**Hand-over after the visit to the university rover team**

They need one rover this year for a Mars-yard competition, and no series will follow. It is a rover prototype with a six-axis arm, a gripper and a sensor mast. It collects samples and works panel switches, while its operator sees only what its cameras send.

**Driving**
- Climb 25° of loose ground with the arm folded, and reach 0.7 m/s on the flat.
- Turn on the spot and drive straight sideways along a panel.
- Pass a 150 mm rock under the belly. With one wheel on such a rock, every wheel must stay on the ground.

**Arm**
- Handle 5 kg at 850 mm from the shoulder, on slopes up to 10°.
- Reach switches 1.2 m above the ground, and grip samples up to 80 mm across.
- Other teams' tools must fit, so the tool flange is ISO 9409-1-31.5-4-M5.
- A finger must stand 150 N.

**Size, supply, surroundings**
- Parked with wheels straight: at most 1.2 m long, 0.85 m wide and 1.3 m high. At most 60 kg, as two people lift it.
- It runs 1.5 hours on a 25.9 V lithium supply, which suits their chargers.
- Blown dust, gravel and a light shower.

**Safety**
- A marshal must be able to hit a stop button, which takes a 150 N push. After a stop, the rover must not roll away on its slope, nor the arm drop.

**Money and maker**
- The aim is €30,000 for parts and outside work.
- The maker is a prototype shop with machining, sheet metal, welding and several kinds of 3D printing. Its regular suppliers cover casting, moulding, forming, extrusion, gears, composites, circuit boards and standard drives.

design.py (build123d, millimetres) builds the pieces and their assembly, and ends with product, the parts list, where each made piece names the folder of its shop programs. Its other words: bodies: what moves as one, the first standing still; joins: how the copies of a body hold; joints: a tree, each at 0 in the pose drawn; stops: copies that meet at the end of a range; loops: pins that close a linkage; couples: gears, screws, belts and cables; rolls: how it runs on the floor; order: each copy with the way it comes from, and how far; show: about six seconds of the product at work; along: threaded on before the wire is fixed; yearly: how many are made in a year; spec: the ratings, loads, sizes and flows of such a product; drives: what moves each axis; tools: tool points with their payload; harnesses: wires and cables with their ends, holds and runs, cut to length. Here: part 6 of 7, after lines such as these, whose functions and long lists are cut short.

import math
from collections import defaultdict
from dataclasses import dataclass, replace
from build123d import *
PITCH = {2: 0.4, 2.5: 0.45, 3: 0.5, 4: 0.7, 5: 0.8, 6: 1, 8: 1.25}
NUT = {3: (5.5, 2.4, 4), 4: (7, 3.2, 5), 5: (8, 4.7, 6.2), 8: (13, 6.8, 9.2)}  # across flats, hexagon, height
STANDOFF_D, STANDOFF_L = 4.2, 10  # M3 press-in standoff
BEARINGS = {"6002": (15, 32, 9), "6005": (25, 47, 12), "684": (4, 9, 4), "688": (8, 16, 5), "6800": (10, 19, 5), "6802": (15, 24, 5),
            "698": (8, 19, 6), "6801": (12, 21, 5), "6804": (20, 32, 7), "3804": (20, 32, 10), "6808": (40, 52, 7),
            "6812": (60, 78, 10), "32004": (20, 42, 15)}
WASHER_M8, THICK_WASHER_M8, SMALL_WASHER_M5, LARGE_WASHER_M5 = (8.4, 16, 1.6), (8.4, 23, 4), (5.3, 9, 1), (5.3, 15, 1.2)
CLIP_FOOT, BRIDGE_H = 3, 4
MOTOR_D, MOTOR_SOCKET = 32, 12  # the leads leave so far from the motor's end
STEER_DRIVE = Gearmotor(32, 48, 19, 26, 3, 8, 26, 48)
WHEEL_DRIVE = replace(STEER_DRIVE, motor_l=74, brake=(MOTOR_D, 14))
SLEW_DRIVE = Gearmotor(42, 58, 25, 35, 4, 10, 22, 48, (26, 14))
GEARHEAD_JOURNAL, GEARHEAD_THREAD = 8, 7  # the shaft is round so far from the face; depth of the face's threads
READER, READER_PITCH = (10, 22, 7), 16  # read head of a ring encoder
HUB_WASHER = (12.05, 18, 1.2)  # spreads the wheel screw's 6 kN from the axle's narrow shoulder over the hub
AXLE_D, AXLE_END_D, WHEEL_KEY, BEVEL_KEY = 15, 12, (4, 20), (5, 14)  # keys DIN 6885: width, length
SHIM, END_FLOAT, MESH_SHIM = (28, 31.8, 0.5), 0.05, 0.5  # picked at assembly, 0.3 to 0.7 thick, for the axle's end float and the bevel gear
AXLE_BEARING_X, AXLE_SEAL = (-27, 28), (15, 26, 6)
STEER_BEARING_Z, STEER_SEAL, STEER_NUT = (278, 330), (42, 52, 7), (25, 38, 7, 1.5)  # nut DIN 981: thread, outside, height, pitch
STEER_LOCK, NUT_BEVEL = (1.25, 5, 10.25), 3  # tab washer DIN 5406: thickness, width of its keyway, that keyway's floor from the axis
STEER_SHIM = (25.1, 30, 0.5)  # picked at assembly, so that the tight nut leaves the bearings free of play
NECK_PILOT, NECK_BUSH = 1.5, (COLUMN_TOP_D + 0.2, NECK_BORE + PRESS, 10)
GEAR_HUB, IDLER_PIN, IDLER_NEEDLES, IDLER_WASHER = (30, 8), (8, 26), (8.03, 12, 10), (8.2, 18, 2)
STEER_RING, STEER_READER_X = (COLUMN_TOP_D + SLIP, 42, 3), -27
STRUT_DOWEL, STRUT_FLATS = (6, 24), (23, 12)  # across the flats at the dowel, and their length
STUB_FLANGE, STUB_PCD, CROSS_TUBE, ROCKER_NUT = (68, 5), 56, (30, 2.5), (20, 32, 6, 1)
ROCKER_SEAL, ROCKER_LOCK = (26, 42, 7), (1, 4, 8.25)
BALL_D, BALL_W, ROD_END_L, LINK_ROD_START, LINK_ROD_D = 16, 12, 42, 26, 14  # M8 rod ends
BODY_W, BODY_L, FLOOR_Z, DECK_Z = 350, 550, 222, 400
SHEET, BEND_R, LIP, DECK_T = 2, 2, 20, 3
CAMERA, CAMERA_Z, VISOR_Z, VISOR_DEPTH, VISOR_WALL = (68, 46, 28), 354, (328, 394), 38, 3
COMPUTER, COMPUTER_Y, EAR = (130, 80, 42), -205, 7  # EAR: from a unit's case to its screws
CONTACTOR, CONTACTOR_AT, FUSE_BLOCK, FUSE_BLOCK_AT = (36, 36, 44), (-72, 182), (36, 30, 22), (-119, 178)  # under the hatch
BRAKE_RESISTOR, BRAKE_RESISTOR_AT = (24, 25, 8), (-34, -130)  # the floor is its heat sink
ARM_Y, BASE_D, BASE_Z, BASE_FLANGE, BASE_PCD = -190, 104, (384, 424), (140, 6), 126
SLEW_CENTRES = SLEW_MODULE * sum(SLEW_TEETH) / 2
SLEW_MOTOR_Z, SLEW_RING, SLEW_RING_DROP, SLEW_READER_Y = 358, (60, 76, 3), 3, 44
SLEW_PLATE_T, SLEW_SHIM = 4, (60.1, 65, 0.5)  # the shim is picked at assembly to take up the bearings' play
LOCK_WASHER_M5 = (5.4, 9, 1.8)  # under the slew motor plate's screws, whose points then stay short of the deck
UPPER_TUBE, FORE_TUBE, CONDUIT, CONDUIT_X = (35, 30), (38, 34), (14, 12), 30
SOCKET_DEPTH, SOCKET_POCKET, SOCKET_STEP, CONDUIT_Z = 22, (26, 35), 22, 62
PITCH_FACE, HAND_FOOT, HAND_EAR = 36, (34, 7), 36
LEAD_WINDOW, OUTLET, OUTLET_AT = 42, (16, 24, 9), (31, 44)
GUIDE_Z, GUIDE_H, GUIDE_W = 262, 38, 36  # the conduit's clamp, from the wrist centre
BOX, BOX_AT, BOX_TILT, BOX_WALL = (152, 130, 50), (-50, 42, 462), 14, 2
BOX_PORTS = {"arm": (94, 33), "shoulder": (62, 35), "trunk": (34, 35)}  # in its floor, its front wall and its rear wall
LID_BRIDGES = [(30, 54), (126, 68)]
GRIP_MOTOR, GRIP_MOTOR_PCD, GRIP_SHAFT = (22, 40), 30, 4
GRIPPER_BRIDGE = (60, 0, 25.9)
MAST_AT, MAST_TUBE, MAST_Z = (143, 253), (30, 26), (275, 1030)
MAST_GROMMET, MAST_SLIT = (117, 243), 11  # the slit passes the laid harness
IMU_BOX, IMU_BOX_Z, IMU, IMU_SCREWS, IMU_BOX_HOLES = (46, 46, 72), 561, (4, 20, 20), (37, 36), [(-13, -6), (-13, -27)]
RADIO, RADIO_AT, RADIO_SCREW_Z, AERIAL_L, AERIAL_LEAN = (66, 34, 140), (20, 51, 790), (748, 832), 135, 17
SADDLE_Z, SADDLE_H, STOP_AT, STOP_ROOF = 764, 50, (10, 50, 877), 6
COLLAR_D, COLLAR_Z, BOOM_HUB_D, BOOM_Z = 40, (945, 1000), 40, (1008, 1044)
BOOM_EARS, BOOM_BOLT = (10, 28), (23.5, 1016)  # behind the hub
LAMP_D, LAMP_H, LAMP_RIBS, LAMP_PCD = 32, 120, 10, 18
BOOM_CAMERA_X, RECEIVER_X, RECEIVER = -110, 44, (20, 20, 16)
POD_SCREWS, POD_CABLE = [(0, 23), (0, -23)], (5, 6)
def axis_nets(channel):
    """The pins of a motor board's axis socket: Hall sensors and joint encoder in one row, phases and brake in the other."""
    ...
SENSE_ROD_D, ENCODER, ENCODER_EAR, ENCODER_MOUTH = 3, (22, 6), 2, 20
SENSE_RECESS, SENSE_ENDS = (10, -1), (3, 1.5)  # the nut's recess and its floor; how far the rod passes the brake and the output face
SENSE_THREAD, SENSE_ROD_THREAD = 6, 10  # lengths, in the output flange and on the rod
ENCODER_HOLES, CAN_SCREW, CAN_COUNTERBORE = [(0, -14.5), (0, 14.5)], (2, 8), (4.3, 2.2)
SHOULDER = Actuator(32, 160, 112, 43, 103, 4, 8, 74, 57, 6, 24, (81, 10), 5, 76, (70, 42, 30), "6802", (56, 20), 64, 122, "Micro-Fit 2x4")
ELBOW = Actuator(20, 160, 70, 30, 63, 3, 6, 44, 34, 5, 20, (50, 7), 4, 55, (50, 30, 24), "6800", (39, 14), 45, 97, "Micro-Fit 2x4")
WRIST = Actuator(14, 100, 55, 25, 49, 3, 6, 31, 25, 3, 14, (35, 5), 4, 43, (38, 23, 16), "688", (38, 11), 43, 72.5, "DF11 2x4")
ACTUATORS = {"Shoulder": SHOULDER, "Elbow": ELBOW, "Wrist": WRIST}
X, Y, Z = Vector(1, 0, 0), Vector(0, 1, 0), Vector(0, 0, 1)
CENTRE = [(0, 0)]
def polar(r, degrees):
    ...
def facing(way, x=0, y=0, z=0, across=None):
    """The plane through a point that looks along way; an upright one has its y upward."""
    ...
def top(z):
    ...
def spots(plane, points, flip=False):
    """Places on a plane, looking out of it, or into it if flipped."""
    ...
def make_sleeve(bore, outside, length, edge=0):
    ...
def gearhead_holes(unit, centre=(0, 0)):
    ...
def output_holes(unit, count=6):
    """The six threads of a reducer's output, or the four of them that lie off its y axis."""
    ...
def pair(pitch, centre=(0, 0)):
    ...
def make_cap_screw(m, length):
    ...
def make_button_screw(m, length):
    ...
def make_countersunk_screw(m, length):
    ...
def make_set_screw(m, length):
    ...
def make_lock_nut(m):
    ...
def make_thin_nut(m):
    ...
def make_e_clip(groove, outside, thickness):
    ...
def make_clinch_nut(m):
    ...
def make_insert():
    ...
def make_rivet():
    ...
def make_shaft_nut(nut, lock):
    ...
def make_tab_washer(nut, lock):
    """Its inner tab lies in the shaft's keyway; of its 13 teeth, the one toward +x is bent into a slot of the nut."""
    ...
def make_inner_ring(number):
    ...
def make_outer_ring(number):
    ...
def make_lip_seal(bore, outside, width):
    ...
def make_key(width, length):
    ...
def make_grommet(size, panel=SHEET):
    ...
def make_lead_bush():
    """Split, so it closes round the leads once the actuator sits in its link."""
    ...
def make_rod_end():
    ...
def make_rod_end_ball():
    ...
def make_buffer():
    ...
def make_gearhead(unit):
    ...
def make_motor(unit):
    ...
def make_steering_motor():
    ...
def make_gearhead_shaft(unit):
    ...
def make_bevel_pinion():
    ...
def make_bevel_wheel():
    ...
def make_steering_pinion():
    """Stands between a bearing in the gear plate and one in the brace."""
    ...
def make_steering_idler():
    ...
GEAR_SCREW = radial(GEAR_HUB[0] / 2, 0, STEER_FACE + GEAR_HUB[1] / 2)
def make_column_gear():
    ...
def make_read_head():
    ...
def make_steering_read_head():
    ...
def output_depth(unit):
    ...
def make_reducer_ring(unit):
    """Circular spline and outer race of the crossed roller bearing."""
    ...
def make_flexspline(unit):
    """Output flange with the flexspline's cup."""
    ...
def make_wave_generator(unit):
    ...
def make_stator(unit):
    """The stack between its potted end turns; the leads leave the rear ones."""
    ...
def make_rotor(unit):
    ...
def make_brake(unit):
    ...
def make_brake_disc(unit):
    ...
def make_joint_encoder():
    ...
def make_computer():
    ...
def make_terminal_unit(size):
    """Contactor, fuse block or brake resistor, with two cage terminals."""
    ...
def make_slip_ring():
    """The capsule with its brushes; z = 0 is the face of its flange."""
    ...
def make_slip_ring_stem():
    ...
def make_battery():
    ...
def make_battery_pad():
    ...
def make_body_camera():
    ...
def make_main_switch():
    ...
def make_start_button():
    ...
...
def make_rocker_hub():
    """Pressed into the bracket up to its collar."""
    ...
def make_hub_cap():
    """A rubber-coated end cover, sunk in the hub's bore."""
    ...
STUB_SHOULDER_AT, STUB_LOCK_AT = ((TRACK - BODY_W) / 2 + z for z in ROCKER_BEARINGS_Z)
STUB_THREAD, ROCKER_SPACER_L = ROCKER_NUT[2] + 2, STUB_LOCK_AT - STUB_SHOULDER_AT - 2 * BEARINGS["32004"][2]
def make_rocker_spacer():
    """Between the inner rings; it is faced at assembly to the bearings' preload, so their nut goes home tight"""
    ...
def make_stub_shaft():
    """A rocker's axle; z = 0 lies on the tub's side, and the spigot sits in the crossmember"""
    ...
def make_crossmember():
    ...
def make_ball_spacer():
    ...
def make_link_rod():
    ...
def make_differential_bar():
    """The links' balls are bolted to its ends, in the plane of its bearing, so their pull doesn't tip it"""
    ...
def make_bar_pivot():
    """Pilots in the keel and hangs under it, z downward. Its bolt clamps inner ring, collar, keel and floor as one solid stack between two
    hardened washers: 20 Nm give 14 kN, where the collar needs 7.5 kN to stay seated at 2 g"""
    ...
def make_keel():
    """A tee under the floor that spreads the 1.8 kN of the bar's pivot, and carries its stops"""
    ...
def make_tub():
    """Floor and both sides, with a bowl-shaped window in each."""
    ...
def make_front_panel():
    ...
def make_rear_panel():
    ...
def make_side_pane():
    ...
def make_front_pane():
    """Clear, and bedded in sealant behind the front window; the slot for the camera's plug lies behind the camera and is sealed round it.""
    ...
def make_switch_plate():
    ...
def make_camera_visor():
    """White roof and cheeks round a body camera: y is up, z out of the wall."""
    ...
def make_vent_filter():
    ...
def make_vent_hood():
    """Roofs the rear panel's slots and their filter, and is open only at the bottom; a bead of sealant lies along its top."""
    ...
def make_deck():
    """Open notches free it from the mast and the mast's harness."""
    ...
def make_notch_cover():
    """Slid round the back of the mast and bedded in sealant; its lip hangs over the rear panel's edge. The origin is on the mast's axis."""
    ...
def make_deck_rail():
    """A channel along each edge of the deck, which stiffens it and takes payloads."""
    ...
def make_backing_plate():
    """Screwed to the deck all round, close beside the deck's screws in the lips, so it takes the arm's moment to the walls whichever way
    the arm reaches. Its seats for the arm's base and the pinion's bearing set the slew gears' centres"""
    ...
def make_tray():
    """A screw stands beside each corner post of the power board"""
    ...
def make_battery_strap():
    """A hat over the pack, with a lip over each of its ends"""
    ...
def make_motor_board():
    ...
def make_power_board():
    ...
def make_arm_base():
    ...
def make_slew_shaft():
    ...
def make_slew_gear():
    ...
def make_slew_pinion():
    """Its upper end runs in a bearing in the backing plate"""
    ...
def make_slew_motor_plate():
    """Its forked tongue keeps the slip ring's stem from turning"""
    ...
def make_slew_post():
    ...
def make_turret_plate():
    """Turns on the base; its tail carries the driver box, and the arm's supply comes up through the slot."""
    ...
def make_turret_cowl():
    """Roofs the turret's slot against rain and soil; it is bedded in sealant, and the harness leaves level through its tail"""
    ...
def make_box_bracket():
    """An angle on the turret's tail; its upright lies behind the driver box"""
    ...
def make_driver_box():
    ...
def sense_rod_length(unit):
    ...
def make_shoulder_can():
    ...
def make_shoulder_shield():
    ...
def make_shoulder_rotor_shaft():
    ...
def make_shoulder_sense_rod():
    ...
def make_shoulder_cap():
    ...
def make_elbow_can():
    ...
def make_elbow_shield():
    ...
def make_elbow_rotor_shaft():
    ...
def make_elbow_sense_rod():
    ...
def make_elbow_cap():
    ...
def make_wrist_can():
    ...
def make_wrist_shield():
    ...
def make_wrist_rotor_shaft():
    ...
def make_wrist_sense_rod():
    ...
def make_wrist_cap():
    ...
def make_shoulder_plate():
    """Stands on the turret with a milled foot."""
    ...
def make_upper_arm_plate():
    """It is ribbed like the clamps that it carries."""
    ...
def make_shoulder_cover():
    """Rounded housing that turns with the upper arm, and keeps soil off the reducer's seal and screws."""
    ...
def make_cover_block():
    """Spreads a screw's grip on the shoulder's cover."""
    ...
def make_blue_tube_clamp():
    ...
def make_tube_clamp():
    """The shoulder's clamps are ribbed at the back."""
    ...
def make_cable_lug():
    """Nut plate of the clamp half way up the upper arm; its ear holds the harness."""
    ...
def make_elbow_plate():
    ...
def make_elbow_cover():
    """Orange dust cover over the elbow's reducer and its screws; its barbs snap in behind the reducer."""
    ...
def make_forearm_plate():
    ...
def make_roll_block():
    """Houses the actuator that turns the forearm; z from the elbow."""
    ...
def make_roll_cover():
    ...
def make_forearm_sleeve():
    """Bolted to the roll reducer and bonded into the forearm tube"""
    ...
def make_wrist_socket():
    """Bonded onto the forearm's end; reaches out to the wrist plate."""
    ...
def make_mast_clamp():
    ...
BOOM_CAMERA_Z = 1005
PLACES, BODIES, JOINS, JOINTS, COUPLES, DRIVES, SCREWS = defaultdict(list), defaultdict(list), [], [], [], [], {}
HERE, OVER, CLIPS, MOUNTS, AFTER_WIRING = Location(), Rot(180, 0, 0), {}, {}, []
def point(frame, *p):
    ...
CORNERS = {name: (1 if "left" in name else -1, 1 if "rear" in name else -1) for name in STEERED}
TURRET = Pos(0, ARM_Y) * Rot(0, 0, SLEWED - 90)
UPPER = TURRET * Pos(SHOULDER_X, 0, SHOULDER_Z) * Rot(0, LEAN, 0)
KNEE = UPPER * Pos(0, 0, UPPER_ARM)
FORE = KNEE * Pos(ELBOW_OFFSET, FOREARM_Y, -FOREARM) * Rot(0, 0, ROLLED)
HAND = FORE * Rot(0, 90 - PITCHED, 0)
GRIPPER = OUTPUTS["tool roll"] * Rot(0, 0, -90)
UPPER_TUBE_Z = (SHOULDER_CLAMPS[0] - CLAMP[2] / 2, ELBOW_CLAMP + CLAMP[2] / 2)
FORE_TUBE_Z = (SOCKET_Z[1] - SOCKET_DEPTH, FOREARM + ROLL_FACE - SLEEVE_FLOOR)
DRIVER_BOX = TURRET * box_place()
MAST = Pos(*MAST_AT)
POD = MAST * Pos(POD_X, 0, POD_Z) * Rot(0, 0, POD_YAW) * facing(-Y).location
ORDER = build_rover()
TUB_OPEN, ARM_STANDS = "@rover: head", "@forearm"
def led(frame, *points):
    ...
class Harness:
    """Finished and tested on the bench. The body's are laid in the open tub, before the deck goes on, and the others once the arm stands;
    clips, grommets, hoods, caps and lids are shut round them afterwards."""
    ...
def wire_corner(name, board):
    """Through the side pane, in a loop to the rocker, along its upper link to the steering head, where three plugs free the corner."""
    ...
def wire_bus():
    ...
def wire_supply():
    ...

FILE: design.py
def wire_body():
    loom, motor_y = Harness("slew drive", after=ARM_STANDS), ARM_Y + SLEW_CENTRES
    loom.end("slew motor", "Slew motor-1", HERE, (MOTOR_D / 2, motor_y, SLEW_MOTOR_Z + MOTOR_SOCKET - SLEW_DRIVE.motor_end), X)
    loom.end("slew encoder", "Read head-1", PLACES["Read head"][0], (READER[1] / 2, 0, READER[2] / 2), X)
    loom.axis("slew", 5, "B", 22, 2.5, braked_motor=True)
    loom.run("slew", [100, -162, 290], [55, -135, 270], "slew motor")
    loom.run("slew", [105, -162, 325], [60, -148, 358], "slew encoder")
    for unit in ("motor", "encoder"):
        loom.cable("slew", f"slew {unit}", "black")
    loom = Harness("start button")
    loom.end("button", "Start button-1", PLACES["Start button"][0], (0, 0, -22), -Z)
    loom.control("start", ("button.1", "button.2"), "AWG24 PTFE", "white orange", (0.2, 0.2))
    loom.run("button", [-130, -190, 262], [-105, -110, 290], "feed", cover="twisted")
    loom = Harness("front camera")
    loom.body_camera("front")
    loom.run("front", [-12, -220, 342], "front port")
    loom = Harness("right camera")
    loom.body_camera("right")
    loom.tie("right camera", 3)
    loom.run("right", [-112, -30, 346], [-140, -130, 358], "right camera", [-125, -245, 368], [-50, -215, 335], "right port")


def wire_shoulder():
    loom = Harness("shoulder drive", after=ARM_STANDS)
    loom.holds["turret"] = CLIPS["shoulder"]
    loom.actuator("shoulder", "Shoulder", 7, "A", 22, 3.6)
    loom.grommet("box", DRIVER_BOX, (BOX_WALL / 2, *BOX_PORTS["shoulder"]), X)
    for name, at in zip(("front bridge", "rear bridge"), LID_BRIDGES):
        loom.hold(name, DRIVER_BOX, (*at, BOX[2] + BRIDGE_H + 2.4), X, tie="Driver box lid-1", after="Driver box lid-1")
    loom.strip("fork", TURRET, (-80, -52, 478), (1, -0.5, 0.7), "slew")
    loom.cable("shoulder", "fork", "black")
    loom.run("shoulder", point(DRIVER_BOX, 40, 55, 40), "box")
    loom.run("box", *led(DRIVER_BOX, (-26, 54, 44), (-12, 48, 60)), "front bridge", "rear bridge", *led(DRIVER_BOX, (160, 66, 44), (160, 40, -8)),
             point(TURRET, -165, -14, 456), "turret", "fork")
    for unit in ("motor", "brake", "encoder"):
        loom.run("fork", f"shoulder {unit}")


def wire_arm():
    """Outside the links, with a loop at each joint; along the forearm it runs in the conduit.
    Each axis has one cable; the jackets end in the conduit, as the wrist's short loops want loose cores."""
    loom = Harness("arm", "bracket", "upper arm", after=ARM_STANDS)
    loom.holds["roll block"] = CLIPS["elbow"]
    loom.end("grip motor", "Grip motor-1", PLACES["Grip motor"][0], (0, 0, GRIP_MOTOR[1]), Z, "JST PHD 2x4")
    loom.hold("fan", DRIVER_BOX, (90, 42, 39), Y)
    axes = (("elbow", "Elbow", 8, "A", 24, 2.2, (110, 76)), ("forearm roll", "Wrist", 8, "B", 26, 1.2, (98, 72)),
            ("wrist pitch", "Wrist", 7, "B", 26, 1.2, (76, 78)), ("tool roll", "Wrist", 6, "B", 26, 1.2, (45, 76)),
            ("grip", None, 6, "A", 26, 0.9, (50, 66)))
    for joint, kind, *axis, bend in axes:
        if kind:
            loom.actuator(joint, kind, *axis)
        else:
            loom.axis(joint, *axis)
        loom.run(joint, point(DRIVER_BOX, *bend, 41), "fan")
    loom.hold("tube", UPPER, (-UPPER_TUBE[0] / 2 - 5.5, 0, 290), Z, tie="Upper arm tube-1")
    loom.strip("elbow fork", KNEE, (-36, 46, -86), (0.1, 0.4, 1), "shoulder")
    loom.strip("roll fork", KNEE, (116, -20, 14), (0.3, 1, 0.6), "elbow")
    loom.strip("wrist", FORE, (CONDUIT_X, 0, CONDUIT_Z + 23), -Z, "forearm roll")
    loom.grommet("conduit top", FORE, (CONDUIT_X, 0, GUIDE_Z + GUIDE_H / 2 - 4), Z, "Conduit bush")
    loom.grommet("conduit foot", FORE, (CONDUIT_X, 0, CONDUIT_Z + 3), Z, "Conduit bush")
    loom.hold("pitch fork", FORE, (38, 66, 38), (0, 1, -0.3))
    loom.hold("hand fork", HAND, (-22, -54, 6), (0, 1, -0.5))
    loom.grommet("hand", HAND, (0, -HAND_EAR, 0), X, "Hand grommet")
    loom.hold("gripper", GRIPPER * Pos(*GRIPPER_BRIDGE), (0, 0, -BRIDGE_H - 1.8), X, tie="Gripper frame-1")
    port = BOX_PORTS["arm"]
    loom.run("fan", *led(DRIVER_BOX, (port[0], 6, port[1]), (port[0], -12, port[1] - 2)), point(TURRET, -138, 46, 456), "bracket",
             *led(TURRET, (-150, 20, 560), (-110, -20, 600), (-45, -20, 600)), "upper arm", "tube", cover="grey braid")
    loom.run("tube", point(KNEE, -34, 22, -120), "elbow fork")
    loom.run("tube", *led(KNEE, (-32, -30, -90), (-10, -40, 0)), "roll block", *led(KNEE, (160, -15, 10), (165, 25, -35)), "conduit top", cover="spiral")
    loom.run("roll block", point(KNEE, 104, -30, 0), "roll fork")
    loom.run("conduit top", "wrist")
    loom.run("wrist", "conduit foot", point(FORE, 36, 28, 40), "pitch fork", cover="braid")
    loom.run("conduit foot", *led(FORE, (28, -25, 44), (5, -62, 35)), "hand fork", cover="braid")
    for fork, joint in (("elbow", "elbow"), ("roll", "forearm roll"), ("pitch", "wrist pitch"), ("hand", "tool roll")):
        for unit in ("motor", "brake", "encoder"):
            loom.run(f"{fork} fork", f"{joint} {unit}")
    loom.run("hand fork", "hand", *led(HAND, (42, -45, -20), (44, -55, 15), (48, -15, 35)), "gripper", cover="braid")
    loom.run("gripper", *led(GRIPPER, (115, 0, 24), (146, 0, 34)), "grip motor", cover="white sleeve")
    # The grip motor has no brake, so its channel's fused brake switch feeds the tool outlet
    loom.end("outlet", "Tool outlet-1", PLACES["Tool outlet"][0], (-OUTLET[0] / 2, 4, OUTLET[2] - 2), -X, "solder")
    loom.wires += [[axis_nets("A")[pin - 1], f"grip.{pin}", f"outlet.{k}", f"AWG28 PTFE {colour}", 0.35]
                   for k, (pin, colour) in enumerate(((12, "brown"), (13, "orange")), 1)]
    loom.run("pitch fork", point(FORE, 20, 86, 48), "outlet", cover="twisted")
    for (joint, *_), end in zip(axes, ("elbow fork", "roll fork", "wrist", "wrist", "wrist")):
        loom.cable(joint, end, "grey")


def wire_mast():
    """Tied down the back of the mast and along the tub's left wall."""
    loom = Harness("mast")
    for name in ("mast rear", "mast middle", "mast front"):
        loom.tie(name, 9.5)
    loom.end("pod", "Pod camera-1", POD, (-17, *POD_CABLE), -X, "JST GH 4", fitted_in_place=True)
    loom.end("boom", "Boom camera-1", MAST, (BOOM_CAMERA_X + 7.5, 0, BOOM_CAMERA_Z - 8), X, "JST GH 4")
    loom.end("receiver", "Satellite receiver-1", PLACES["Satellite receiver"][0], (RECEIVER[0] / 2, 0, RECEIVER[2] / 2), X, "JST GH 4")
    loom.end("inertial", "Inertial sensor-1", PLACES["Inertial sensor"][0], (IMU[0] / 2, 0, IMU[2] / 2), X, "JST GH 4")
    loom.end("radio", "Radio-1", PLACES["Radio"][0], (0, 0, -RADIO[2] / 2), -Z, "RJ45")
    loom.end("stop", "Stop button-1", PLACES["Stop button"][0], (-7.5, 0, -11.5), -X, "solder", pitch=4)
    loom.end("lamp", "Signal lamp-1", MAST, (0, (LAMP_D - 5) / 2, BOOM_Z[1] + 2.5), Y)
    loom.body_camera("left")
    loom.port("radio")
    loom.cables.append({"kind": "Cat6", "d": 3.8, "from": "radio", "to": "radio port", "amps": 0.4})
    loom.control("mast", ("lamp.1", "lamp.2", "lamp.3", "lamp.4", "stop.1", "stop.2"), "AWG24 PTFE", "brown red yellow green orange white", [0.2] * 6)
    for name in ("lamp", "stop"):
        loom.cable("feed", name, "black")
    for name, z, lift in (("top tie", 915, 3.3), ("stop tie", 850, 3.5), ("radio tie", 632, 4.2), ("low tie", 485, 4.6)):
        loom.hold(name, MAST, (*polar(MAST_TUBE[0] / 2 + lift, 125), z), Z, tie="Mast tube-1")
    loom.run("pod", point(POD, -52, *POD_CABLE), *led(MAST, (-15, -32, 985), (-36, 0, 965)), "top tie")
    loom.run("boom", point(MAST, -45, 10, 985), "top tie")
    loom.hold("collar tie", MAST, (0, COLLAR_D / 2 + 2, COLLAR_Z[1] - 20), Z, tie="Cable collar-1")
    loom.run("receiver", *led(MAST, (82, 18, 1062), (40, 36, 1035)), "collar tie", "top tie")
    loom.run("lamp", point(MAST, 0, BOOM_EARS[1] + 4, BOOM_BOLT[1]), "collar tie")
    loom.run("top tie", "stop tie", point(MAST, -20, 26, SADDLE_Z), "radio tie",
             *led(MAST, (-14, 30, IMU_BOX_Z + 36), (-14, 30, IMU_BOX_Z - 36)), "low tie", point(MAST, -22, 5, 445),
             [*MAST_GROMMET, DECK_Z + 10], [*MAST_GROMMET, DECK_Z - 12], [130, 212, 338], "mast rear", [161, 78, 356], "mast middle", "mast front", cover="ties")
    loom.run("stop", point(MAST, -14, 36, 870), "stop tie")
    loom.run("radio", "radio tie")
    loom.run("inertial", point(MAST, -44, 6, 540), "low tie")
    loom.run("left", [120, -25, 352], [135, -110, 360], "mast front")
    for name in ("pod", "boom", "receiver", "inertial"):
        loom.usb(name)
    for name in ("pod", "boom", "receiver", "inertial", "radio", "left"):
        loom.run("fan", f"{name} port")
    loom.hold("fan", HERE, (62, COMPUTER_Y + 8, 342), (-0.7, 0, -1))
    loom.run("mast front", [132, -246, 373], [92, -222, 370], "fan", cover="ties")
    loom.run("mast middle", [135, -35, 374], [45, -70, 325], "feed", cover="ties")


for number, corner_name in enumerate(CORNERS, 1):
    wire_corner(corner_name, number)
wire_bus()
wire_supply()
wire_body()
wire_shoulder()
wire_arm()
wire_mast()

# ---------------------------------------------------------------- the pieces
AL, AL_HARD, AL_SHEET = "aluminium 6061-T6", "aluminium 7075-T6", "aluminium 5052-H32"
NAVY, SKY, BLACK, BRIGHT = "#12305a paint", "#9db6cf paint", "#15171b paint", "aluminium"
BLUE, DARK_BLUE, ORANGE, WHITE, DARK = "#17459c plastic", "#12305a plastic", "#f47d24 plastic", "#f4f4f2 plastic", "#17181a plastic"


def made(material, finish, *names):
    return {name: {"folder": name.lower().replace(" ", "_"), "material": material, "finish": finish} for name in names}


def bought(name, material, finish, grams, threads=(), **more):
    return {"bought": name, "material": material, "finish": finish, "grams": grams, **({"threads": list(threads)} if threads else {}), **more}


def threads(plane, points, d, depth, pitch=None, male=False, flip=False):
    return [{"male": male, "d": d, "pitch": pitch or PITCH[d], "from": point(place, 0, 0, 0), "to": point(place, 0, 0, -depth)}
            for place in spots(plane, points, flip)]


def gearmotor_pieces(use, unit, rating, gearhead_grams, motor_grams, brake_nm=None):
    name = f"geared brushless motor {unit.d} mm 24 V {rating} with Hall sensors" + f" and power-off brake {brake_nm} Nm" * bool(unit.brake)
    return {f"{use} gearhead": bought(name, "steel", "stainless steel", gearhead_grams, threads(top(0), gearhead_holes(unit), unit.bolt, GEARHEAD_THREAD)),
            f"{use} motor": bought(name, "steel", BLACK, motor_grams), f"{use} gearhead shaft": bought(name, "steel", "steel", 2 * unit.shaft - 1)}


def actuator_pieces(kind, motor_rating, brake_rating, reducer_grams, motor_grams, brake_grams):
    unit = ACTUATORS[kind]
    reducer = f"strain wave reducer, flat, size {unit.size}, {unit.ratio}:1, with sealed crossed roller output bearing"
    motor = f"frameless brushless motor {unit.stator[0]} mm 24 V {motor_rating} with Hall sensors and flying leads"
    brake = f"power-off brake 24 V {brake_rating}"
    rod = made("stainless steel 304", "stainless steel", f"{kind} sense rod")
    rod[f"{kind} sense rod"]["threads"] = threads(top(sense_rod_length(unit)), CENTRE, SENSE_ROD_D, SENSE_ROD_THREAD, male=True)
    return {f"{kind} reducer ring": bought(reducer, "steel", "blackened steel", round(0.64 * reducer_grams),
                                           threads(top(-unit.length), pair(unit.pcd), *CAN_SCREW, flip=True)),
            f"{kind} flexspline": bought(reducer, "steel", "steel", round(0.26 * reducer_grams),
                                         threads(top(0), output_holes(unit), unit.output_bolt, output_depth(unit) - 1)
                                         + threads(top(SENSE_RECESS[1]), CENTRE, SENSE_ROD_D, SENSE_THREAD)),
            f"{kind} wave generator": bought(reducer, "steel", "steel", round(0.1 * reducer_grams)),
            f"{kind} stator": bought(motor, "steel", "copper", round(0.72 * motor_grams)),
            f"{kind} rotor": bought(motor, "steel", "steel", round(0.28 * motor_grams)),
            f"{kind} brake": bought(brake, "steel", "zinc steel", brake_grams, threads(top(unit.brake[1]), ENCODER_HOLES, 3, 7)),
            f"{kind} brake disc": bought(brake, "steel", "blackened steel", round(brake_grams / 10)),
            **made(AL, BRIGHT if kind == "Wrist" else NAVY, f"{kind} can"), **made(AL, BRIGHT, f"{kind} shield"), **made("PA12", WHITE, f"{kind} cap"),
            **made("stainless steel 303", "stainless steel", f"{kind} rotor shaft"), **rod, f"E-clip {unit.clip[0]}": {"bought": f"DIN6799 {unit.clip[0]}"}}


def bearing_pieces():
    special = {"684": ("sealed ball bearing 684-2RS 4x9x4", 1), "6812": ("sealed ball bearing 6812-2RS 60x78x10", 105),
               "32004": ("taper roller bearing 32004 X 20x42x15", 98),
               "3804": ("sealed double-row angular contact ball bearing 3804-2RS 20x32x10", 22), "6808": ("sealed ball bearing 6808-2RS 40x52x7", 33)}
    return {f"Bearing {number} {ring} ring": bought(special[number][0], "steel", "steel", round(share * special[number][1], 1)) if number in special
            else {"bought": f"BEARING {number}"} for number in BEARINGS for ring, share in (("inner", 0.28), ("outer", 0.72))}


LEAD_SCREW, GRIP_GEARMOTOR = "twin lead screw Tr10x2, left and right hand, with two bronze nuts and their wipers", "geared brushless motor 22 mm 24 V 20 W 29:1 with Hall sensors"
SLIP_RING_UNIT = "capsule slip ring 25 mm, 4 x 10 A and 8 x 2 A, gold contacts for CAN, with leads"
PIECES = {
    **made("PA12", "black rubber", "Tyre"),
    **made("PA12", WHITE, "Camera visor", "Driver box", "Driver box lid", "Sensor box", "Sensor box lid"),
    **made("PA12", BLUE, "Cover hood", "Cover skirt"),
    **made("PA12", ORANGE, "Elbow cover", "Pod lid"),
    **made("PA12", "#7d838a plastic", "Shoulder cover"),
    **made("PA12", ORANGE, "Boom", "Camera pod", "Finger"),
    **made("PA12", WHITE, "Rim", "Carriage", "Rail end", "Radio bracket", "Upper saddle"),
    **made("PA12", DARK, "Gripper frame", "Cable collar", "Switch probe"),
    **made("PA12", DARK_BLUE, "Bumper band", "Motor foot", "Conduit clamp", "Conduit strap", "Turret cowl", "Wrist housing",
           "Vent hood", "Notch cover"),
    **made("rubber NR", "black rubber", "Finger pad"),
    **made("rubber EPDM", "black rubber", "Hatch gasket"),
    **made("acrylic", "#182740 plastic", "Side pane"), **made("acrylic", "clear", "Front pane"),
    **made(AL_SHEET, NAVY, "Tub", "Front panel", "Rear panel", "Deck", "Box bracket", "Roll cover"),
    **made(AL_SHEET, SKY, "Hatch", "Switch plate"),
    **made(AL_SHEET, BRIGHT, "Tray", "Battery strap", "Motor shelf", "Cable box lid"),
    **made(AL, BRIGHT, "Wheel hub", "Motor plate", "Steering housing", "Gear plate", "Fork", "Rocker bracket", "Upper link", "Lower link", "Rocker hub",
           "Crossmember", "Upper arm plate", "Cover block", "Link rod", "Differential bar", "Backing plate", "Slew shaft", "Slew motor plate", "Slew post",
           "Tube clamp", "Mast clamp", "Conduit", "Deck rail", "Keel", "Gear brace", "Brace post", "Strut eye", "Pinion carrier"),
    **made(AL, NAVY, "Bearing cap", "Strut", "Arm base", "Turret plate", "Shoulder plate", "Cable lug", "Elbow plate", "Forearm plate",
           "Roll block", "Wrist socket", "Wrist plate", "Hand bracket", "Blue tube clamp"),
    **made(AL, BLACK, "Drive housing", "Drive cover", "Tool flange"),
    **made(AL, "#2f474b paint", "Neck"),
    **made(AL_HARD, BRIGHT, "Column", "Stub shaft", "Slew gear", "Forearm sleeve"),
    **made("alloy steel 42CrMo4", "steel", "Axle", "Slew pinion"),
    **made("stainless steel 303", "stainless steel", "Bar pivot", "Ball spacer", "Rocker spacer", "Rim sleeve"),
    **made("stainless steel 304", "stainless steel", "Mesh shim"),
    **made("FR4", "green plastic", "Motor board", "Power board"),
    **gearmotor_pieces("Wheel", WHEEL_DRIVE, "150 W 51:1", 200, 385, 0.14), **gearmotor_pieces("Steering", STEER_DRIVE, "60 W 190:1", 200, 200),
    **gearmotor_pieces("Slew", SLEW_DRIVE, "60 W 156:1", 420, 240, 0.06),
    **actuator_pieces("Shoulder", "1.2 Nm 3.6 A", "2 Nm 8 W", 2400, 480, 280),
    **actuator_pieces("Elbow", "0.45 Nm 2.2 A", "0.5 Nm 5 W", 650, 190, 95),
    **actuator_pieces("Wrist", "0.14 Nm 1.2 A", "0.12 Nm 4 W", 350, 70, 60),
    **bearing_pieces(), **SCREWS,
    **{f"Lock nut M{m}": {"bought": f"ISO10511 M{m}"} for m in NUT},
    "Jam nut": {"bought": "ISO4035 M8"}, "Thin nut M3": {"bought": "ISO4035 M3"}, "Clinch nut": {"bought": "CLINCH M4"}, "Rivet": {"bought": "RIVET 4x4"},
    **{f"Clinch nut M{m}": {"bought": f"CLINCH M{m}"} for m in (3, 5)},
    "Standoff": {"bought": "STANDOFF M3x10"}, "Insert": {"bought": "INSERT M3x4"}, "Dowel": {"bought": "ISO2338 4x12"},
    "Washer M8": {"bought": "ISO7089 M8"}, "Tool pin": {"bought": "ISO2338 5x12"}, "Strut dowel": {"bought": "ISO2338 6x24"},
    "Bar washer": bought("hardened thick washer DIN 6340 8.4x23x4", "steel", "zinc steel", 11),
    "Wheel washer": bought("large washer ISO 7093 5.3x15x1.2", "steel", "zinc steel", 1.4),
    "Hub washer": bought("hardened support washer DIN 988 12x18x1.2", "steel", "steel", 1.3),
    "Column shim": bought("shim ring 25x30x0.5", "steel", "steel", 0.8),
    "Lock washer M5": bought("wedge-lock washer DIN 25201 5.4x9x1.8", "steel", "zinc steel", 0.5),
    "Small washer M5": bought("small washer ISO 7092 5.3x9x1", "steel", "zinc steel", 0.3),
    "Shim": bought("shim ring 28x31.8x0.5", "steel", "steel", 0.7),
    "Slew shim": bought("shim ring 60x65x0.5", "steel", "steel", 2),
    "Idler pin": bought("hardened dowel pin ISO 8734 8x26", "steel", "steel", 10),
    "Idler washer": bought("polymer thrust washer 8x18x2", "acetal (POM)", "grey plastic", 0.6),
    "Needle bearing": bought("drawn cup needle bearing HK0810 8x12x10", "steel", "steel", 3),
    "Gear key": bought("parallel key DIN 6885 A 5x5x14", "steel", "steel", 3),
    "Wheel key": bought("parallel key DIN 6885 A 4x4x20", "steel", "steel", 2),
    "Column nut": bought("shaft nut DIN 981 KM5 M25x1.5", "steel", "steel", 30, threads(top(STEER_NUT[2]), CENTRE, STEER_NUT[0], *STEER_NUT[2:])),
    "Rocker nut": bought("shaft nut DIN 981 KM4 M20x1", "steel", "steel", 19, threads(top(ROCKER_NUT[2]), CENTRE, ROCKER_NUT[0], *ROCKER_NUT[2:])),
    "Column tab washer": bought("tab washer DIN 5406 MB5", "steel", "steel", 6),
    "Rocker tab washer": bought("tab washer DIN 5406 MB4", "steel", "steel", 4),
    "Axle seal": bought("shaft seal 15x26x6", "rubber NBR", "black rubber", 3),
    "Column seal": bought("shaft seal 42x52x7", "rubber NBR", "black rubber", 7),
    "Rocker seal": bought("shaft seal 26x42x7", "rubber NBR", "black rubber", 7),
    "Hub cap": bought("sealing end cover 42x7", "rubber NBR", "black rubber", 10),
    "Neck bush": bought("polymer plain bush 20x23x10", "acetal (POM)", "grey plastic", 1.5),
    "Bevel pinion": bought("hardened bevel gear m1.5, 18 teeth, 20 mm hub, 8 mm bore with flat", "steel", "steel", 58),
    "Bevel wheel": bought("hardened bevel gear m1.5, 36 teeth, 15 mm bore with keyway", "steel", "steel", 130),
    "Steering pinion": bought("hardened spur gear m1.25, 16 teeth, 12 mm journal, 8 mm bore with flat", "steel", "steel", 24),
    "Column gear": bought("hardened spur gear m1.25, 35 teeth, 30 mm hub, 20 mm bore with flat", "steel", "steel", 116, threads(GEAR_SCREW, CENTRE, 4, 5.8)),
    "Steering idler": bought("hardened spur gear m1.25, 20 teeth, 12 mm bore", "steel", "steel", 29),

    "Rod end": bought("rod end M8, male", "steel", "zinc steel", 30, threads(facing(X, ROD_END_L), CENTRE, 8, 25, male=True)),
    "Rod end ball": bought("rod end M8, male", "steel", "steel", 10),
    "Buffer": bought("rubber bush 8x20x12 on a steel core", "rubber NR", "black rubber", 9),
    "Small grommet": bought("split grommet 7x19x2", "rubber EPDM", "black rubber", 2),
    "Large grommet": bought("split grommet 15x19x2", "rubber EPDM", "black rubber", 1),
    "Hand grommet": bought("split grommet 3.6x12x6", "rubber EPDM", "black rubber", 1.3),
    "Lead bush": bought("collared cable bush 4x6.5x2", "rubber EPDM", "black rubber", 0.1),
    "Conduit bush": bought("split cable bush 8x12x8", "rubber EPDM", "black rubber", 0.6),
    "Deck grommet": bought("split grommet 11x19x3", "rubber EPDM", "black rubber", 1),
    **{f"Cable clip {bore}": bought(f"nylon P-clip {bore} mm", "PA6", DARK, 1) for bore in (5, 6, 11)},
    "Tie mount": bought("nylon cable tie mount for an M3 screw", "PA6", DARK, 0.5),
    "Slip ring": bought(SLIP_RING_UNIT, "PC", DARK, 45), "Slip ring stem": bought(SLIP_RING_UNIT, "brass", "brass", 15),
    "Tool outlet": bought("XT60 socket with solder cups", "PA6", "#dfdc55 plastic", 5),
    "Pod gland": bought("push-in cable gland 10 mm", "rubber EPDM", "black rubber", 4),
    "Upper arm tube": bought("carbon fibre tube 35x30, cut to length", "carbon fibre", "#202226 plastic", 138),
    "Forearm tube": bought("carbon fibre tube 38x34, cut to length", "carbon fibre", "#202226 plastic", 100),
    "Strut tube": bought("carbon fibre tube 18x14, cut to length", "carbon fibre", "#202226 plastic", 36),
    "Mast band": bought("stainless steel cable tie 4.6 mm, black coated", "stainless steel", BLACK, 2, flexible=True),
    "Mast tube": bought("carbon fibre tube 30x26, cut to length", "carbon fibre", DARK, 205),
    "Guide rod": bought("hardened ground shaft 6 h6 x 152", "steel", "steel", 34),
    "Lead screw": bought(LEAD_SCREW, "steel", "steel", 80), "Lead nut": bought(LEAD_SCREW, "phosphor bronze", "bronze", 18),
    "Screw wiper": bought(LEAD_SCREW, "rubber NBR", "black rubber", 0.1),
    "Grip motor": bought(GRIP_GEARMOTOR, "steel", "stainless steel", 85), "Grip motor shaft": bought(GRIP_GEARMOTOR, "steel", "steel", 2),
    "Read head": bought("absolute magnetic ring encoder head 5 V, PWM output, with leads", "PA6", DARK, 3),
    "Steering read head": bought("absolute magnetic ring encoder head 5 V, PWM output, with socket", "PA6", DARK, 3),
    "Steering encoder ring": bought("encoder magnet ring 20x42x3", "steel", "blackened steel", 14),
    "Slew encoder ring": bought("encoder magnet ring 60x76x3", "steel", "blackened steel", 26),
    "Joint encoder": bought("absolute magnetic encoder 22 mm, 14 bit, 5 V, PWM output", "PA6", DARK, 7),
    "Encoder magnet": bought("diametral ring magnet 6x3x2.5", "steel", "chrome", 0.4),
    "Battery": bought("lithium-ion pack 25.9 V 20 Ah with 60 A protection board and thermistor, XT90 socket", "PVC", "#24324a plastic", 3400),
    "Battery pad": bought("self-adhesive EPDM foam pad 70x100x5", "foam", "black rubber", 5),
    "Vent filter": bought("self-adhesive dust filter pad 156x60x5", "foam", "black rubber", 5),
    "Computer": bought("fanless computer 12-36 V 30 W with CAN, seven USB ports and passive PoE", "aluminium", BLACK, 650),
    "Contactor": bought("contactor 80 A, coil 24 V 3 W with suppressor", "PA6-GF30", DARK, 130),
    "Fuse block": bought("fuse block 32 V, 50 A main and 5 A logic fuse", "PA6-GF30", DARK, 45),
    "Brake resistor": bought("chassis-mounted braking resistor 8.2 ohm, 100 W on a heat sink", "aluminium", BLACK, 25),
    "Main switch": bought("rotary battery switch 48 V 75 A", "PA6-GF30", DARK, 50, threads(top(0), CENTRE, 22, 12, 1, True)),
    "Start button": bought("push button 22 mm 24 V 1 A", "PA6", WHITE, 15, threads(top(0), CENTRE, 22, 12, 1, True)),
    "Stop button": bought("latching emergency stop button 16 mm 30 V 3 A, normally closed", "PA6", "#d8232a plastic", 12, threads(top(0), CENTRE, 16, 10, 1, True)),
    "Panel nut M22": bought("panel nut M22x1", "brass", "chrome", 6, threads(top(4), CENTRE, 22, 4, 1)),
    "Panel nut M16": bought("panel nut M16x1", "brass", "chrome", 4, threads(top(4), CENTRE, 16, 4, 1)),
    "Body camera": bought("stereo depth camera, USB 5 V 2.5 W", "aluminium", BLACK, 110,
                          [t for s in (-1, 1) for t in threads(facing(X * s, s * CAMERA[0] / 2, 0, CAMERA[2] / 2), CENTRE, 3, 7)]),
    "Pod camera": bought("wide-angle camera, USB 5 V 1 W", "ABS", DARK, 35),
    "Boom camera": bought("miniature camera, USB 5 V 0.5 W", "aluminium", BLACK, 6, threads(top(0), CENTRE, 3, 7)),
    "Satellite receiver": bought("satellite receiver with patch aerial, USB 5 V 0.3 W", "ABS", DARK, 14),
    "Inertial sensor": bought("inertial sensor with compass, USB 5 V 0.2 W", "ABS", DARK, 3),
    "Signal lamp": bought("LED signal tower 32 mm, red, amber and green, 24 V 2 W", "PC", "#b9bd9c plastic", 85, threads(top(0), pair(LAMP_PCD), 3, 8, flip=True)),
    "Radio": bought("outdoor radio 2.4 and 5 GHz with two aerials, passive PoE 24 V 9 W", "ASA", WHITE, 280,
                    threads(facing(-Y, y=-RADIO[1] / 2), [(10, z - RADIO_AT[2]) for z in RADIO_SCREW_Z], 4, 9)),
}
PIECES["Column"]["threads"] = threads(top(STEER_LOCK_Z + STEER_THREAD), CENTRE, STEER_NUT[0], STEER_THREAD, STEER_NUT[3], True)
PIECES["Stub shaft"]["threads"] = threads(top(STUB_LOCK_AT + STUB_THREAD), CENTRE, ROCKER_NUT[0], STUB_THREAD + 1, ROCKER_NUT[3], True)


def copies(piece, shape):
    return [place * shape for place in PLACES[piece]]


if __name__ == "__main__":
    assembly = Compound(children=[
        *copies("Tub", make_tub()),  # Tub
        *copies("Clinch nut", make_clinch_nut(4)),  # Clinch nut
        *copies("Clinch nut M3", make_clinch_nut(3)),  # Clinch nut M3
        *copies("Clinch nut M5", make_clinch_nut(5)),  # Clinch nut M5
        *copies("Standoff", make_sleeve(3, STANDOFF_D, STANDOFF_L)),  # Standoff
        *copies("Keel", make_keel()),  # Keel
        *copies("Button screw M5x20", make_button_screw(5, 20)),  # Button screw M5x20
        *copies("Lock nut M5", make_lock_nut(5)),  # Lock nut M5
        *copies("Buffer", make_buffer()),  # Buffer
        *copies("Button screw M8x35", make_button_screw(8, 35)),  # Button screw M8x35
        *copies("Lock nut M8", make_lock_nut(8)),  # Lock nut M8
        *copies("Crossmember", make_crossmember()),  # Crossmember
        *copies("Stub shaft", make_stub_shaft()),  # Stub shaft
        *copies("Button screw M5x16", make_button_screw(5, 16)),  # Button screw M5x16
        *copies("Front panel", make_front_panel()),  # Front panel
        *copies("Rivet", make_rivet()),  # Rivet
        *copies("Rear panel", make_rear_panel()),  # Rear panel
        *copies("Mast clamp", make_mast_clamp()),  # Mast clamp
        *copies("Mast tube", make_sleeve(*MAST_TUBE[::-1], MAST_Z[1] - MAST_Z[0])),  # Mast tube
        *copies("Cap screw M4x50", make_cap_screw(4, 50)),  # Cap screw M4x50
        *copies("Lock nut M4", make_lock_nut(4)),  # Lock nut M4
        *copies("Camera visor", make_camera_visor()),  # Camera visor
        *copies("Button screw M3x12", make_button_screw(3, 12)),  # Button screw M3x12
        *copies("Lock nut M3", make_lock_nut(3)),  # Lock nut M3
        *copies("Body camera", make_body_camera()),  # Body camera
        *copies("Button screw M3x8", make_button_screw(3, 8)),  # Button screw M3x8
        *copies("Side pane", make_side_pane()),  # Side pane
        *copies("Front pane", make_front_pane()),  # Front pane
        *copies("Tie mount", make_tie_mount()),  # Tie mount
        *copies("Button screw M3x16", make_button_screw(3, 16)),  # Button screw M3x16
        *copies("Button screw M3x10", make_button_screw(3, 10)),  # Button screw M3x10
        *copies("Small grommet", make_grommet("small")),  # Small grommet
        *copies("Switch plate", make_switch_plate()),  # Switch plate
        *copies("Main switch", make_main_switch()),  # Main switch
        *copies("Panel nut M22", make_panel_nut(22)),  # Panel nut M22
        *copies("Start button", make_start_button()),  # Start button
        *copies("Vent filter", make_vent_filter()),  # Vent filter
        *copies("Vent hood", make_vent_hood()),  # Vent hood
        *copies("Motor board", make_motor_board()),  # Motor board
        *copies("Cap screw M3x8", make_cap_screw(3, 8)),  # Cap screw M3x8
        *copies("Contactor", make_terminal_unit(CONTACTOR)),  # Contactor
        *copies("Button screw M4x8", make_button_screw(4, 8)),  # Button screw M4x8
        *copies("Fuse block", make_terminal_unit(FUSE_BLOCK)),  # Fuse block
        *copies("Brake resistor", make_terminal_unit(BRAKE_RESISTOR)),  # Brake resistor
        *copies("Tray", make_tray()),  # Tray
        *copies("Power board", make_power_board()),  # Power board
        *copies("Computer", make_computer()),  # Computer
        *copies("Battery", make_battery()),  # Battery
        *copies("Battery strap", make_battery_strap()),  # Battery strap
        *copies("Battery pad", make_battery_pad()),  # Battery pad
        *copies("Rocker hub", make_rocker_hub()),  # Rocker hub
        *copies("Bearing 32004 outer ring", make_outer_ring("32004")),  # Bearing 32004 outer ring
        *copies("Bearing 32004 inner ring", make_inner_ring("32004")),  # Bearing 32004 inner ring
        *copies("Rocker seal", make_lip_seal(*ROCKER_SEAL)),  # Rocker seal
        *copies("Rocker spacer", make_rocker_spacer()),  # Rocker spacer
        *copies("Rocker bracket", make_rocker_bracket()),  # Rocker bracket
        *copies("Strut dowel", make_sleeve(0, *STRUT_DOWEL, 0.5)),  # Strut dowel
        *copies("Upper link", make_upper_link()),  # Upper link
        *copies("Strut", make_strut()),  # Strut
        *copies("Strut eye", make_strut_eye()),  # Strut eye
        *copies("Strut tube", make_strut_tube()),  # Strut tube
        *copies("Button screw M8x50", make_button_screw(8, 50)),  # Button screw M8x50
        *copies("Lower link", make_lower_link()),  # Lower link
        *copies("Rocker tab washer", make_tab_washer(ROCKER_NUT, ROCKER_LOCK)),  # Rocker tab washer
        *copies("Rocker nut", make_shaft_nut(ROCKER_NUT, ROCKER_LOCK)),  # Rocker nut
        *copies("Hub cap", make_hub_cap()),  # Hub cap
        *copies("Bar pivot", make_bar_pivot()),  # Bar pivot
        *copies("Differential bar", make_differential_bar()),  # Differential bar
        *copies("Bearing 3804 outer ring", make_outer_ring("3804")),  # Bearing 3804 outer ring
        *copies("Bearing 3804 inner ring", make_inner_ring("3804")),  # Bearing 3804 inner ring
        *copies("Bar washer", make_sleeve(*THICK_WASHER_M8)),  # Bar washer
        *copies("Button screw M8x45", make_button_screw(8, 45)),  # Button screw M8x45
        *copies("Link rod", make_link_rod()),  # Link rod
        *copies("Jam nut", make_thin_nut(8)),  # Jam nut
        *copies("Rod end", make_rod_end()),  # Rod end
        *copies("Rod end ball", make_rod_end_ball()),  # Rod end ball
        *copies("Ball spacer", make_ball_spacer()),  # Ball spacer
        *copies("Washer M8", make_sleeve(*WASHER_M8)),  # Washer M8
        *copies("Button screw M8x30", make_button_screw(8, 30)),  # Button screw M8x30
        *copies("Drive housing", make_drive_housing()),  # Drive housing
        *copies("Shim", make_sleeve(*SHIM)),  # Shim
        *copies("Bearing 6002 outer ring", make_outer_ring("6002")),  # Bearing 6002 outer ring
        *copies("Bearing 6002 inner ring", make_inner_ring("6002")),  # Bearing 6002 inner ring
        *copies("Axle", make_axle()),  # Axle
        *copies("Gear key", make_key(*BEVEL_KEY)),  # Gear key
        *copies("Bevel wheel", make_bevel_wheel()),  # Bevel wheel
        *copies("Drive cover", make_drive_cover()),  # Drive cover
        *copies("Cap screw M3x10", make_cap_screw(3, 10)),  # Cap screw M3x10
        *copies("Axle seal", make_lip_seal(*AXLE_SEAL)),  # Axle seal
        *copies("Hub washer", make_sleeve(*HUB_WASHER)),  # Hub washer
        *copies("Wheel key", make_key(*WHEEL_KEY)),  # Wheel key
        *copies("Mesh shim", make_mesh_shim()),  # Mesh shim
        *copies("Pinion carrier", make_pinion_carrier()),  # Pinion carrier
        *copies("Motor plate", make_motor_plate()),  # Motor plate
        *copies("Wheel gearhead", make_gearhead(WHEEL_DRIVE)),  # Wheel gearhead
        *copies("Wheel motor", make_motor(WHEEL_DRIVE)),  # Wheel motor
        *copies("Wheel gearhead shaft", make_gearhead_shaft(WHEEL_DRIVE)),  # Wheel gearhead shaft
        *copies("Bearing 6804 outer ring", make_outer_ring("6804")),  # Bearing 6804 outer ring
        *copies("Bearing 6804 inner ring", make_inner_ring("6804")),  # Bearing 6804 inner ring
        *copies("Bevel pinion", make_bevel_pinion()),  # Bevel pinion
        *copies("Column", make_column()),  # Column
        *copies("Cap screw M4x22", make_cap_screw(4, 22)),  # Cap screw M4x22
        *copies("Steering housing", make_steering_housing()),  # Steering housing
        *copies("Bearing 6808 outer ring", make_outer_ring("6808")),  # Bearing 6808 outer ring
        *copies("Bearing 6808 inner ring", make_inner_ring("6808")),  # Bearing 6808 inner ring
        *copies("Bearing 6005 outer ring", make_outer_ring("6005")),  # Bearing 6005 outer ring
        *copies("Bearing 6005 inner ring", make_inner_ring("6005")),  # Bearing 6005 inner ring
        *copies("Column seal", make_lip_seal(*STEER_SEAL)),  # Column seal
        *copies("Fork", make_fork()),  # Fork
        *copies("Cap screw M6x20", make_cap_screw(6, 20)),  # Cap screw M6x20
        *copies("Bumper band", make_bumper_band()),  # Bumper band
        *copies("Cap screw M3x20", make_cap_screw(3, 20)),  # Cap screw M3x20
        *copies("Motor foot", make_motor_foot()),  # Motor foot
        *copies("Motor shelf", make_motor_shelf()),  # Motor shelf
        *copies("Cap screw M3x30", make_cap_screw(3, 30)),  # Cap screw M3x30
        *copies("Column shim", make_sleeve(*STEER_SHIM)),  # Column shim
        *copies("Column tab washer", make_tab_washer(STEER_NUT, STEER_LOCK)),  # Column tab washer
        *copies("Column nut", make_shaft_nut(STEER_NUT, STEER_LOCK)),  # Column nut
        *copies("Neck", make_neck()),  # Neck
        *copies("Neck bush", make_sleeve(*NECK_BUSH, 0.3)),  # Neck bush
        *copies("Bearing cap", make_bearing_cap()),  # Bearing cap
        *copies("Cover skirt", make_cover_skirt()),  # Cover skirt
        *copies("Insert", make_insert()),  # Insert
        *copies("Gear plate", make_gear_plate()),  # Gear plate
        *copies("Idler pin", make_sleeve(0, *IDLER_PIN, 0.5)),  # Idler pin
        *copies("Steering gearhead", make_gearhead(STEER_DRIVE)),  # Steering gearhead
        *copies("Steering motor", make_steering_motor()),  # Steering motor
        *copies("Steering gearhead shaft", make_gearhead_shaft(STEER_DRIVE)),  # Steering gearhead shaft
        *copies("Bearing 698 outer ring", make_outer_ring("698")),  # Bearing 698 outer ring
        *copies("Bearing 698 inner ring", make_inner_ring("698")),  # Bearing 698 inner ring
        *copies("Column gear", make_column_gear()),  # Column gear
        *copies("Set screw M4x6", make_set_screw(4, 6)),  # Set screw M4x6
        *copies("Idler washer", make_sleeve(*IDLER_WASHER)),  # Idler washer
        *copies("Steering idler", make_steering_idler()),  # Steering idler
        *copies("Needle bearing", make_sleeve(*IDLER_NEEDLES, 0.3)),  # Needle bearing
        *copies("Steering pinion", make_steering_pinion()),  # Steering pinion
        *copies("Brace post", make_brace_post()),  # Brace post
        *copies("Gear brace", make_gear_brace()),  # Gear brace
        *copies("Bearing 6801 outer ring", make_outer_ring("6801")),  # Bearing 6801 outer ring
        *copies("Bearing 6801 inner ring", make_inner_ring("6801")),  # Bearing 6801 inner ring
        *copies("Steering read head", make_steering_read_head()),  # Steering read head
        *copies("Cap screw M4x25", make_cap_screw(4, 25)),  # Cap screw M4x25
        *copies("Steering encoder ring", make_sleeve(*STEER_RING)),  # Steering encoder ring
        *copies("Wheel hub", make_wheel_hub()),  # Wheel hub
        *copies("Rim", make_rim()),  # Rim
        *copies("Tyre", make_tyre()),  # Tyre
        *copies("Rim sleeve", make_rim_sleeve()),  # Rim sleeve
        *copies("Wheel washer", make_sleeve(*LARGE_WASHER_M5)),  # Wheel washer
        *copies("Deck", make_deck()),  # Deck
        *copies("Deck grommet", make_grommet("deck", DECK_T)),  # Deck grommet
        *copies("Backing plate", make_backing_plate()),  # Backing plate
        *copies("Button screw M5x12", make_button_screw(5, 12)),  # Button screw M5x12
        *copies("Arm base", make_arm_base()),  # Arm base
        *copies("Bearing 6812 outer ring", make_outer_ring("6812")),  # Bearing 6812 outer ring
        *copies("Bearing 6812 inner ring", make_inner_ring("6812")),  # Bearing 6812 inner ring
        *copies("Slew shaft", make_slew_shaft()),  # Slew shaft
        *copies("Dowel", make_sleeve(0, 4, 12, 0.3)),  # Dowel
        *copies("Slew shim", make_sleeve(*SLEW_SHIM)),  # Slew shim
        *copies("Slew gear", make_slew_gear()),  # Slew gear
        *copies("Slew encoder ring", make_sleeve(*SLEW_RING)),  # Slew encoder ring
        *copies("Slip ring", make_slip_ring()),  # Slip ring
        *copies("Slip ring stem", make_slip_ring_stem()),  # Slip ring stem
        *copies("Cap screw M6x16", make_cap_screw(6, 16)),  # Cap screw M6x16
        *copies("Turret plate", make_turret_plate()),  # Turret plate
        *copies("Turret cowl", make_turret_cowl()),  # Turret cowl
        *copies("Shoulder plate", make_shoulder_plate()),  # Shoulder plate
        *copies("Button screw M6x16", make_button_screw(6, 16)),  # Button screw M6x16
        *copies("Cap screw M5x60", make_cap_screw(5, 60)),  # Cap screw M5x60
        *copies("Slew motor plate", make_slew_motor_plate()),  # Slew motor plate
        *copies("Slew gearhead", make_gearhead(SLEW_DRIVE)),  # Slew gearhead
        *copies("Slew motor", make_motor(SLEW_DRIVE)),  # Slew motor
        *copies("Slew gearhead shaft", make_gearhead_shaft(SLEW_DRIVE)),  # Slew gearhead shaft
        *copies("Read head", make_read_head()),  # Read head
        *copies("Slew pinion", make_slew_pinion()),  # Slew pinion
        *copies("Bearing 6800 outer ring", make_outer_ring("6800")),  # Bearing 6800 outer ring
        *copies("Bearing 6800 inner ring", make_inner_ring("6800")),  # Bearing 6800 inner ring
        *copies("Slew post", make_slew_post()),  # Slew post
        *copies("Lock washer M5", make_sleeve(*LOCK_WASHER_M5)),  # Lock washer M5
        *copies("Cap screw M5x40", make_cap_screw(5, 40)),  # Cap screw M5x40
        *copies("Button screw M3x6", make_button_screw(3, 6)),  # Button screw M3x6
        *copies("Cable clip 6", make_cable_clip(6)),  # Cable clip 6
        *copies("Deck rail", make_deck_rail()),  # Deck rail
        *copies("Notch cover", make_notch_cover()),  # Notch cover
        *copies("Button screw M4x10", make_button_screw(4, 10)),  # Button screw M4x10
        *copies("Shoulder can", make_shoulder_can()),  # Shoulder can
        *copies("Bearing 6802 outer ring", make_outer_ring("6802")),  # Bearing 6802 outer ring
        *copies("Bearing 6802 inner ring", make_inner_ring("6802")),  # Bearing 6802 inner ring
        *copies("Shoulder stator", make_stator(SHOULDER)),  # Shoulder stator
        *copies("Lead bush", make_lead_bush()),  # Lead bush
        *copies("Shoulder rotor shaft", make_shoulder_rotor_shaft()),  # Shoulder rotor shaft
        *copies("Shoulder rotor", make_rotor(SHOULDER)),  # Shoulder rotor
        *copies("Shoulder reducer ring", make_reducer_ring(SHOULDER)),  # Shoulder reducer ring
        *copies("Shoulder flexspline", make_flexspline(SHOULDER)),  # Shoulder flexspline
        *copies("Shoulder wave generator", make_wave_generator(SHOULDER)),  # Shoulder wave generator
        *copies("Shoulder shield", make_shoulder_shield()),  # Shoulder shield
        *copies("Countersunk screw M2x8", make_countersunk_screw(*CAN_SCREW)),  # Countersunk screw M2x8
        *copies("Cap screw M2x8", make_cap_screw(*CAN_SCREW)),  # Cap screw M2x8
        *copies("E-clip 12", make_e_clip(*SHOULDER.clip)),  # E-clip 12
        *copies("Shoulder brake", make_brake(SHOULDER)),  # Shoulder brake
        *copies("Shoulder brake disc", make_brake_disc(SHOULDER)),  # Shoulder brake disc
        *copies("Cap screw M3x12", make_cap_screw(3, 12)),  # Cap screw M3x12
        *copies("Shoulder sense rod", make_shoulder_sense_rod()),  # Shoulder sense rod
        *copies("Encoder magnet", make_sleeve(SENSE_ROD_D + 0.05, 6, 2.5)),  # Encoder magnet
        *copies("Thin nut M3", make_thin_nut(3)),  # Thin nut M3
        *copies("Joint encoder", make_joint_encoder()),  # Joint encoder
        *copies("Shoulder cap", make_shoulder_cap()),  # Shoulder cap
        *copies("Upper arm plate", make_upper_arm_plate()),  # Upper arm plate
        *copies("Shoulder cover", make_shoulder_cover()),  # Shoulder cover
        *copies("Cover block", make_cover_block()),  # Cover block
        *copies("Upper arm tube", make_sleeve(*UPPER_TUBE[::-1], UPPER_TUBE_Z[1] - UPPER_TUBE_Z[0])),  # Upper arm tube
        *copies("Tube clamp", make_tube_clamp()),  # Tube clamp
        *copies("Cap screw M5x55", make_cap_screw(5, 55)),  # Cap screw M5x55
        *copies("Blue tube clamp", make_blue_tube_clamp()),  # Blue tube clamp
        *copies("Cable lug", make_cable_lug()),  # Cable lug
        *copies("Elbow plate", make_elbow_plate()),  # Elbow plate
        *copies("Cable clip 11", make_cable_clip(11)),  # Cable clip 11
        *copies("Elbow can", make_elbow_can()),  # Elbow can
        *copies("Elbow stator", make_stator(ELBOW)),  # Elbow stator
        *copies("Elbow rotor shaft", make_elbow_rotor_shaft()),  # Elbow rotor shaft
        *copies("Elbow rotor", make_rotor(ELBOW)),  # Elbow rotor
        *copies("Elbow reducer ring", make_reducer_ring(ELBOW)),  # Elbow reducer ring
        *copies("Elbow flexspline", make_flexspline(ELBOW)),  # Elbow flexspline
        *copies("Elbow wave generator", make_wave_generator(ELBOW)),  # Elbow wave generator
        *copies("Cap screw M3x35", make_cap_screw(3, 35)),  # Cap screw M3x35
        *copies("Elbow shield", make_elbow_shield()),  # Elbow shield
        *copies("E-clip 9", make_e_clip(*ELBOW.clip)),  # E-clip 9
        *copies("Elbow brake", make_brake(ELBOW)),  # Elbow brake
        *copies("Elbow brake disc", make_brake_disc(ELBOW)),  # Elbow brake disc
        *copies("Elbow sense rod", make_elbow_sense_rod()),  # Elbow sense rod
        *copies("Elbow cap", make_elbow_cap()),  # Elbow cap
        *copies("Elbow cover", make_elbow_cover()),  # Elbow cover
        *copies("Box bracket", make_box_bracket()),  # Box bracket
        *copies("Cap screw M5x12", make_cap_screw(5, 12)),  # Cap screw M5x12
        *copies("Cable clip 5", make_cable_clip(5)),  # Cable clip 5
        *copies("Driver box", make_driver_box()),  # Driver box
        *copies("Large grommet", make_grommet("large")),  # Large grommet
        *copies("Button screw M4x6", make_button_screw(4, 6)),  # Button screw M4x6
        *copies("Cap screw M3x6", make_cap_screw(3, 6)),  # Cap screw M3x6
        *copies("Roll block", make_roll_block()),  # Roll block
        *copies("Wrist can", make_wrist_can()),  # Wrist can
        *copies("Bearing 688 outer ring", make_outer_ring("688")),  # Bearing 688 outer ring
        *copies("Bearing 688 inner ring", make_inner_ring("688")),  # Bearing 688 inner ring
        *copies("Wrist stator", make_stator(WRIST)),  # Wrist stator
        *copies("Wrist rotor shaft", make_wrist_rotor_shaft()),  # Wrist rotor shaft
        *copies("Wrist rotor", make_rotor(WRIST)),  # Wrist rotor
        *copies("Wrist reducer ring", make_reducer_ring(WRIST)),  # Wrist reducer ring
        *copies("Wrist flexspline", make_flexspline(WRIST)),  # Wrist flexspline
        *copies("Wrist wave generator", make_wave_generator(WRIST)),  # Wrist wave generator
        *copies("Wrist shield", make_wrist_shield()),  # Wrist shield
        *copies("E-clip 7", make_e_clip(*WRIST.clip)),  # E-clip 7
        *copies("Wrist brake", make_brake(WRIST)),  # Wrist brake
        *copies("Wrist brake disc", make_brake_disc(WRIST)),  # Wrist brake disc
        *copies("Wrist sense rod", make_wrist_sense_rod()),  # Wrist sense rod
        *copies("Wrist cap", make_wrist_cap()),  # Wrist cap
        *copies("Forearm plate", make_forearm_plate()),  # Forearm plate
        *copies("Cap screw M4x16", make_cap_screw(4, 16)),  # Cap screw M4x16
        *copies("Roll cover", make_roll_cover()),  # Roll cover
        *copies("Forearm sleeve", make_forearm_sleeve()),  # Forearm sleeve
        *copies("Forearm tube", make_sleeve(*FORE_TUBE[::-1], FORE_TUBE_Z[1] - FORE_TUBE_Z[0])),  # Forearm tube
        *copies("Wrist socket", make_wrist_socket()),  # Wrist socket
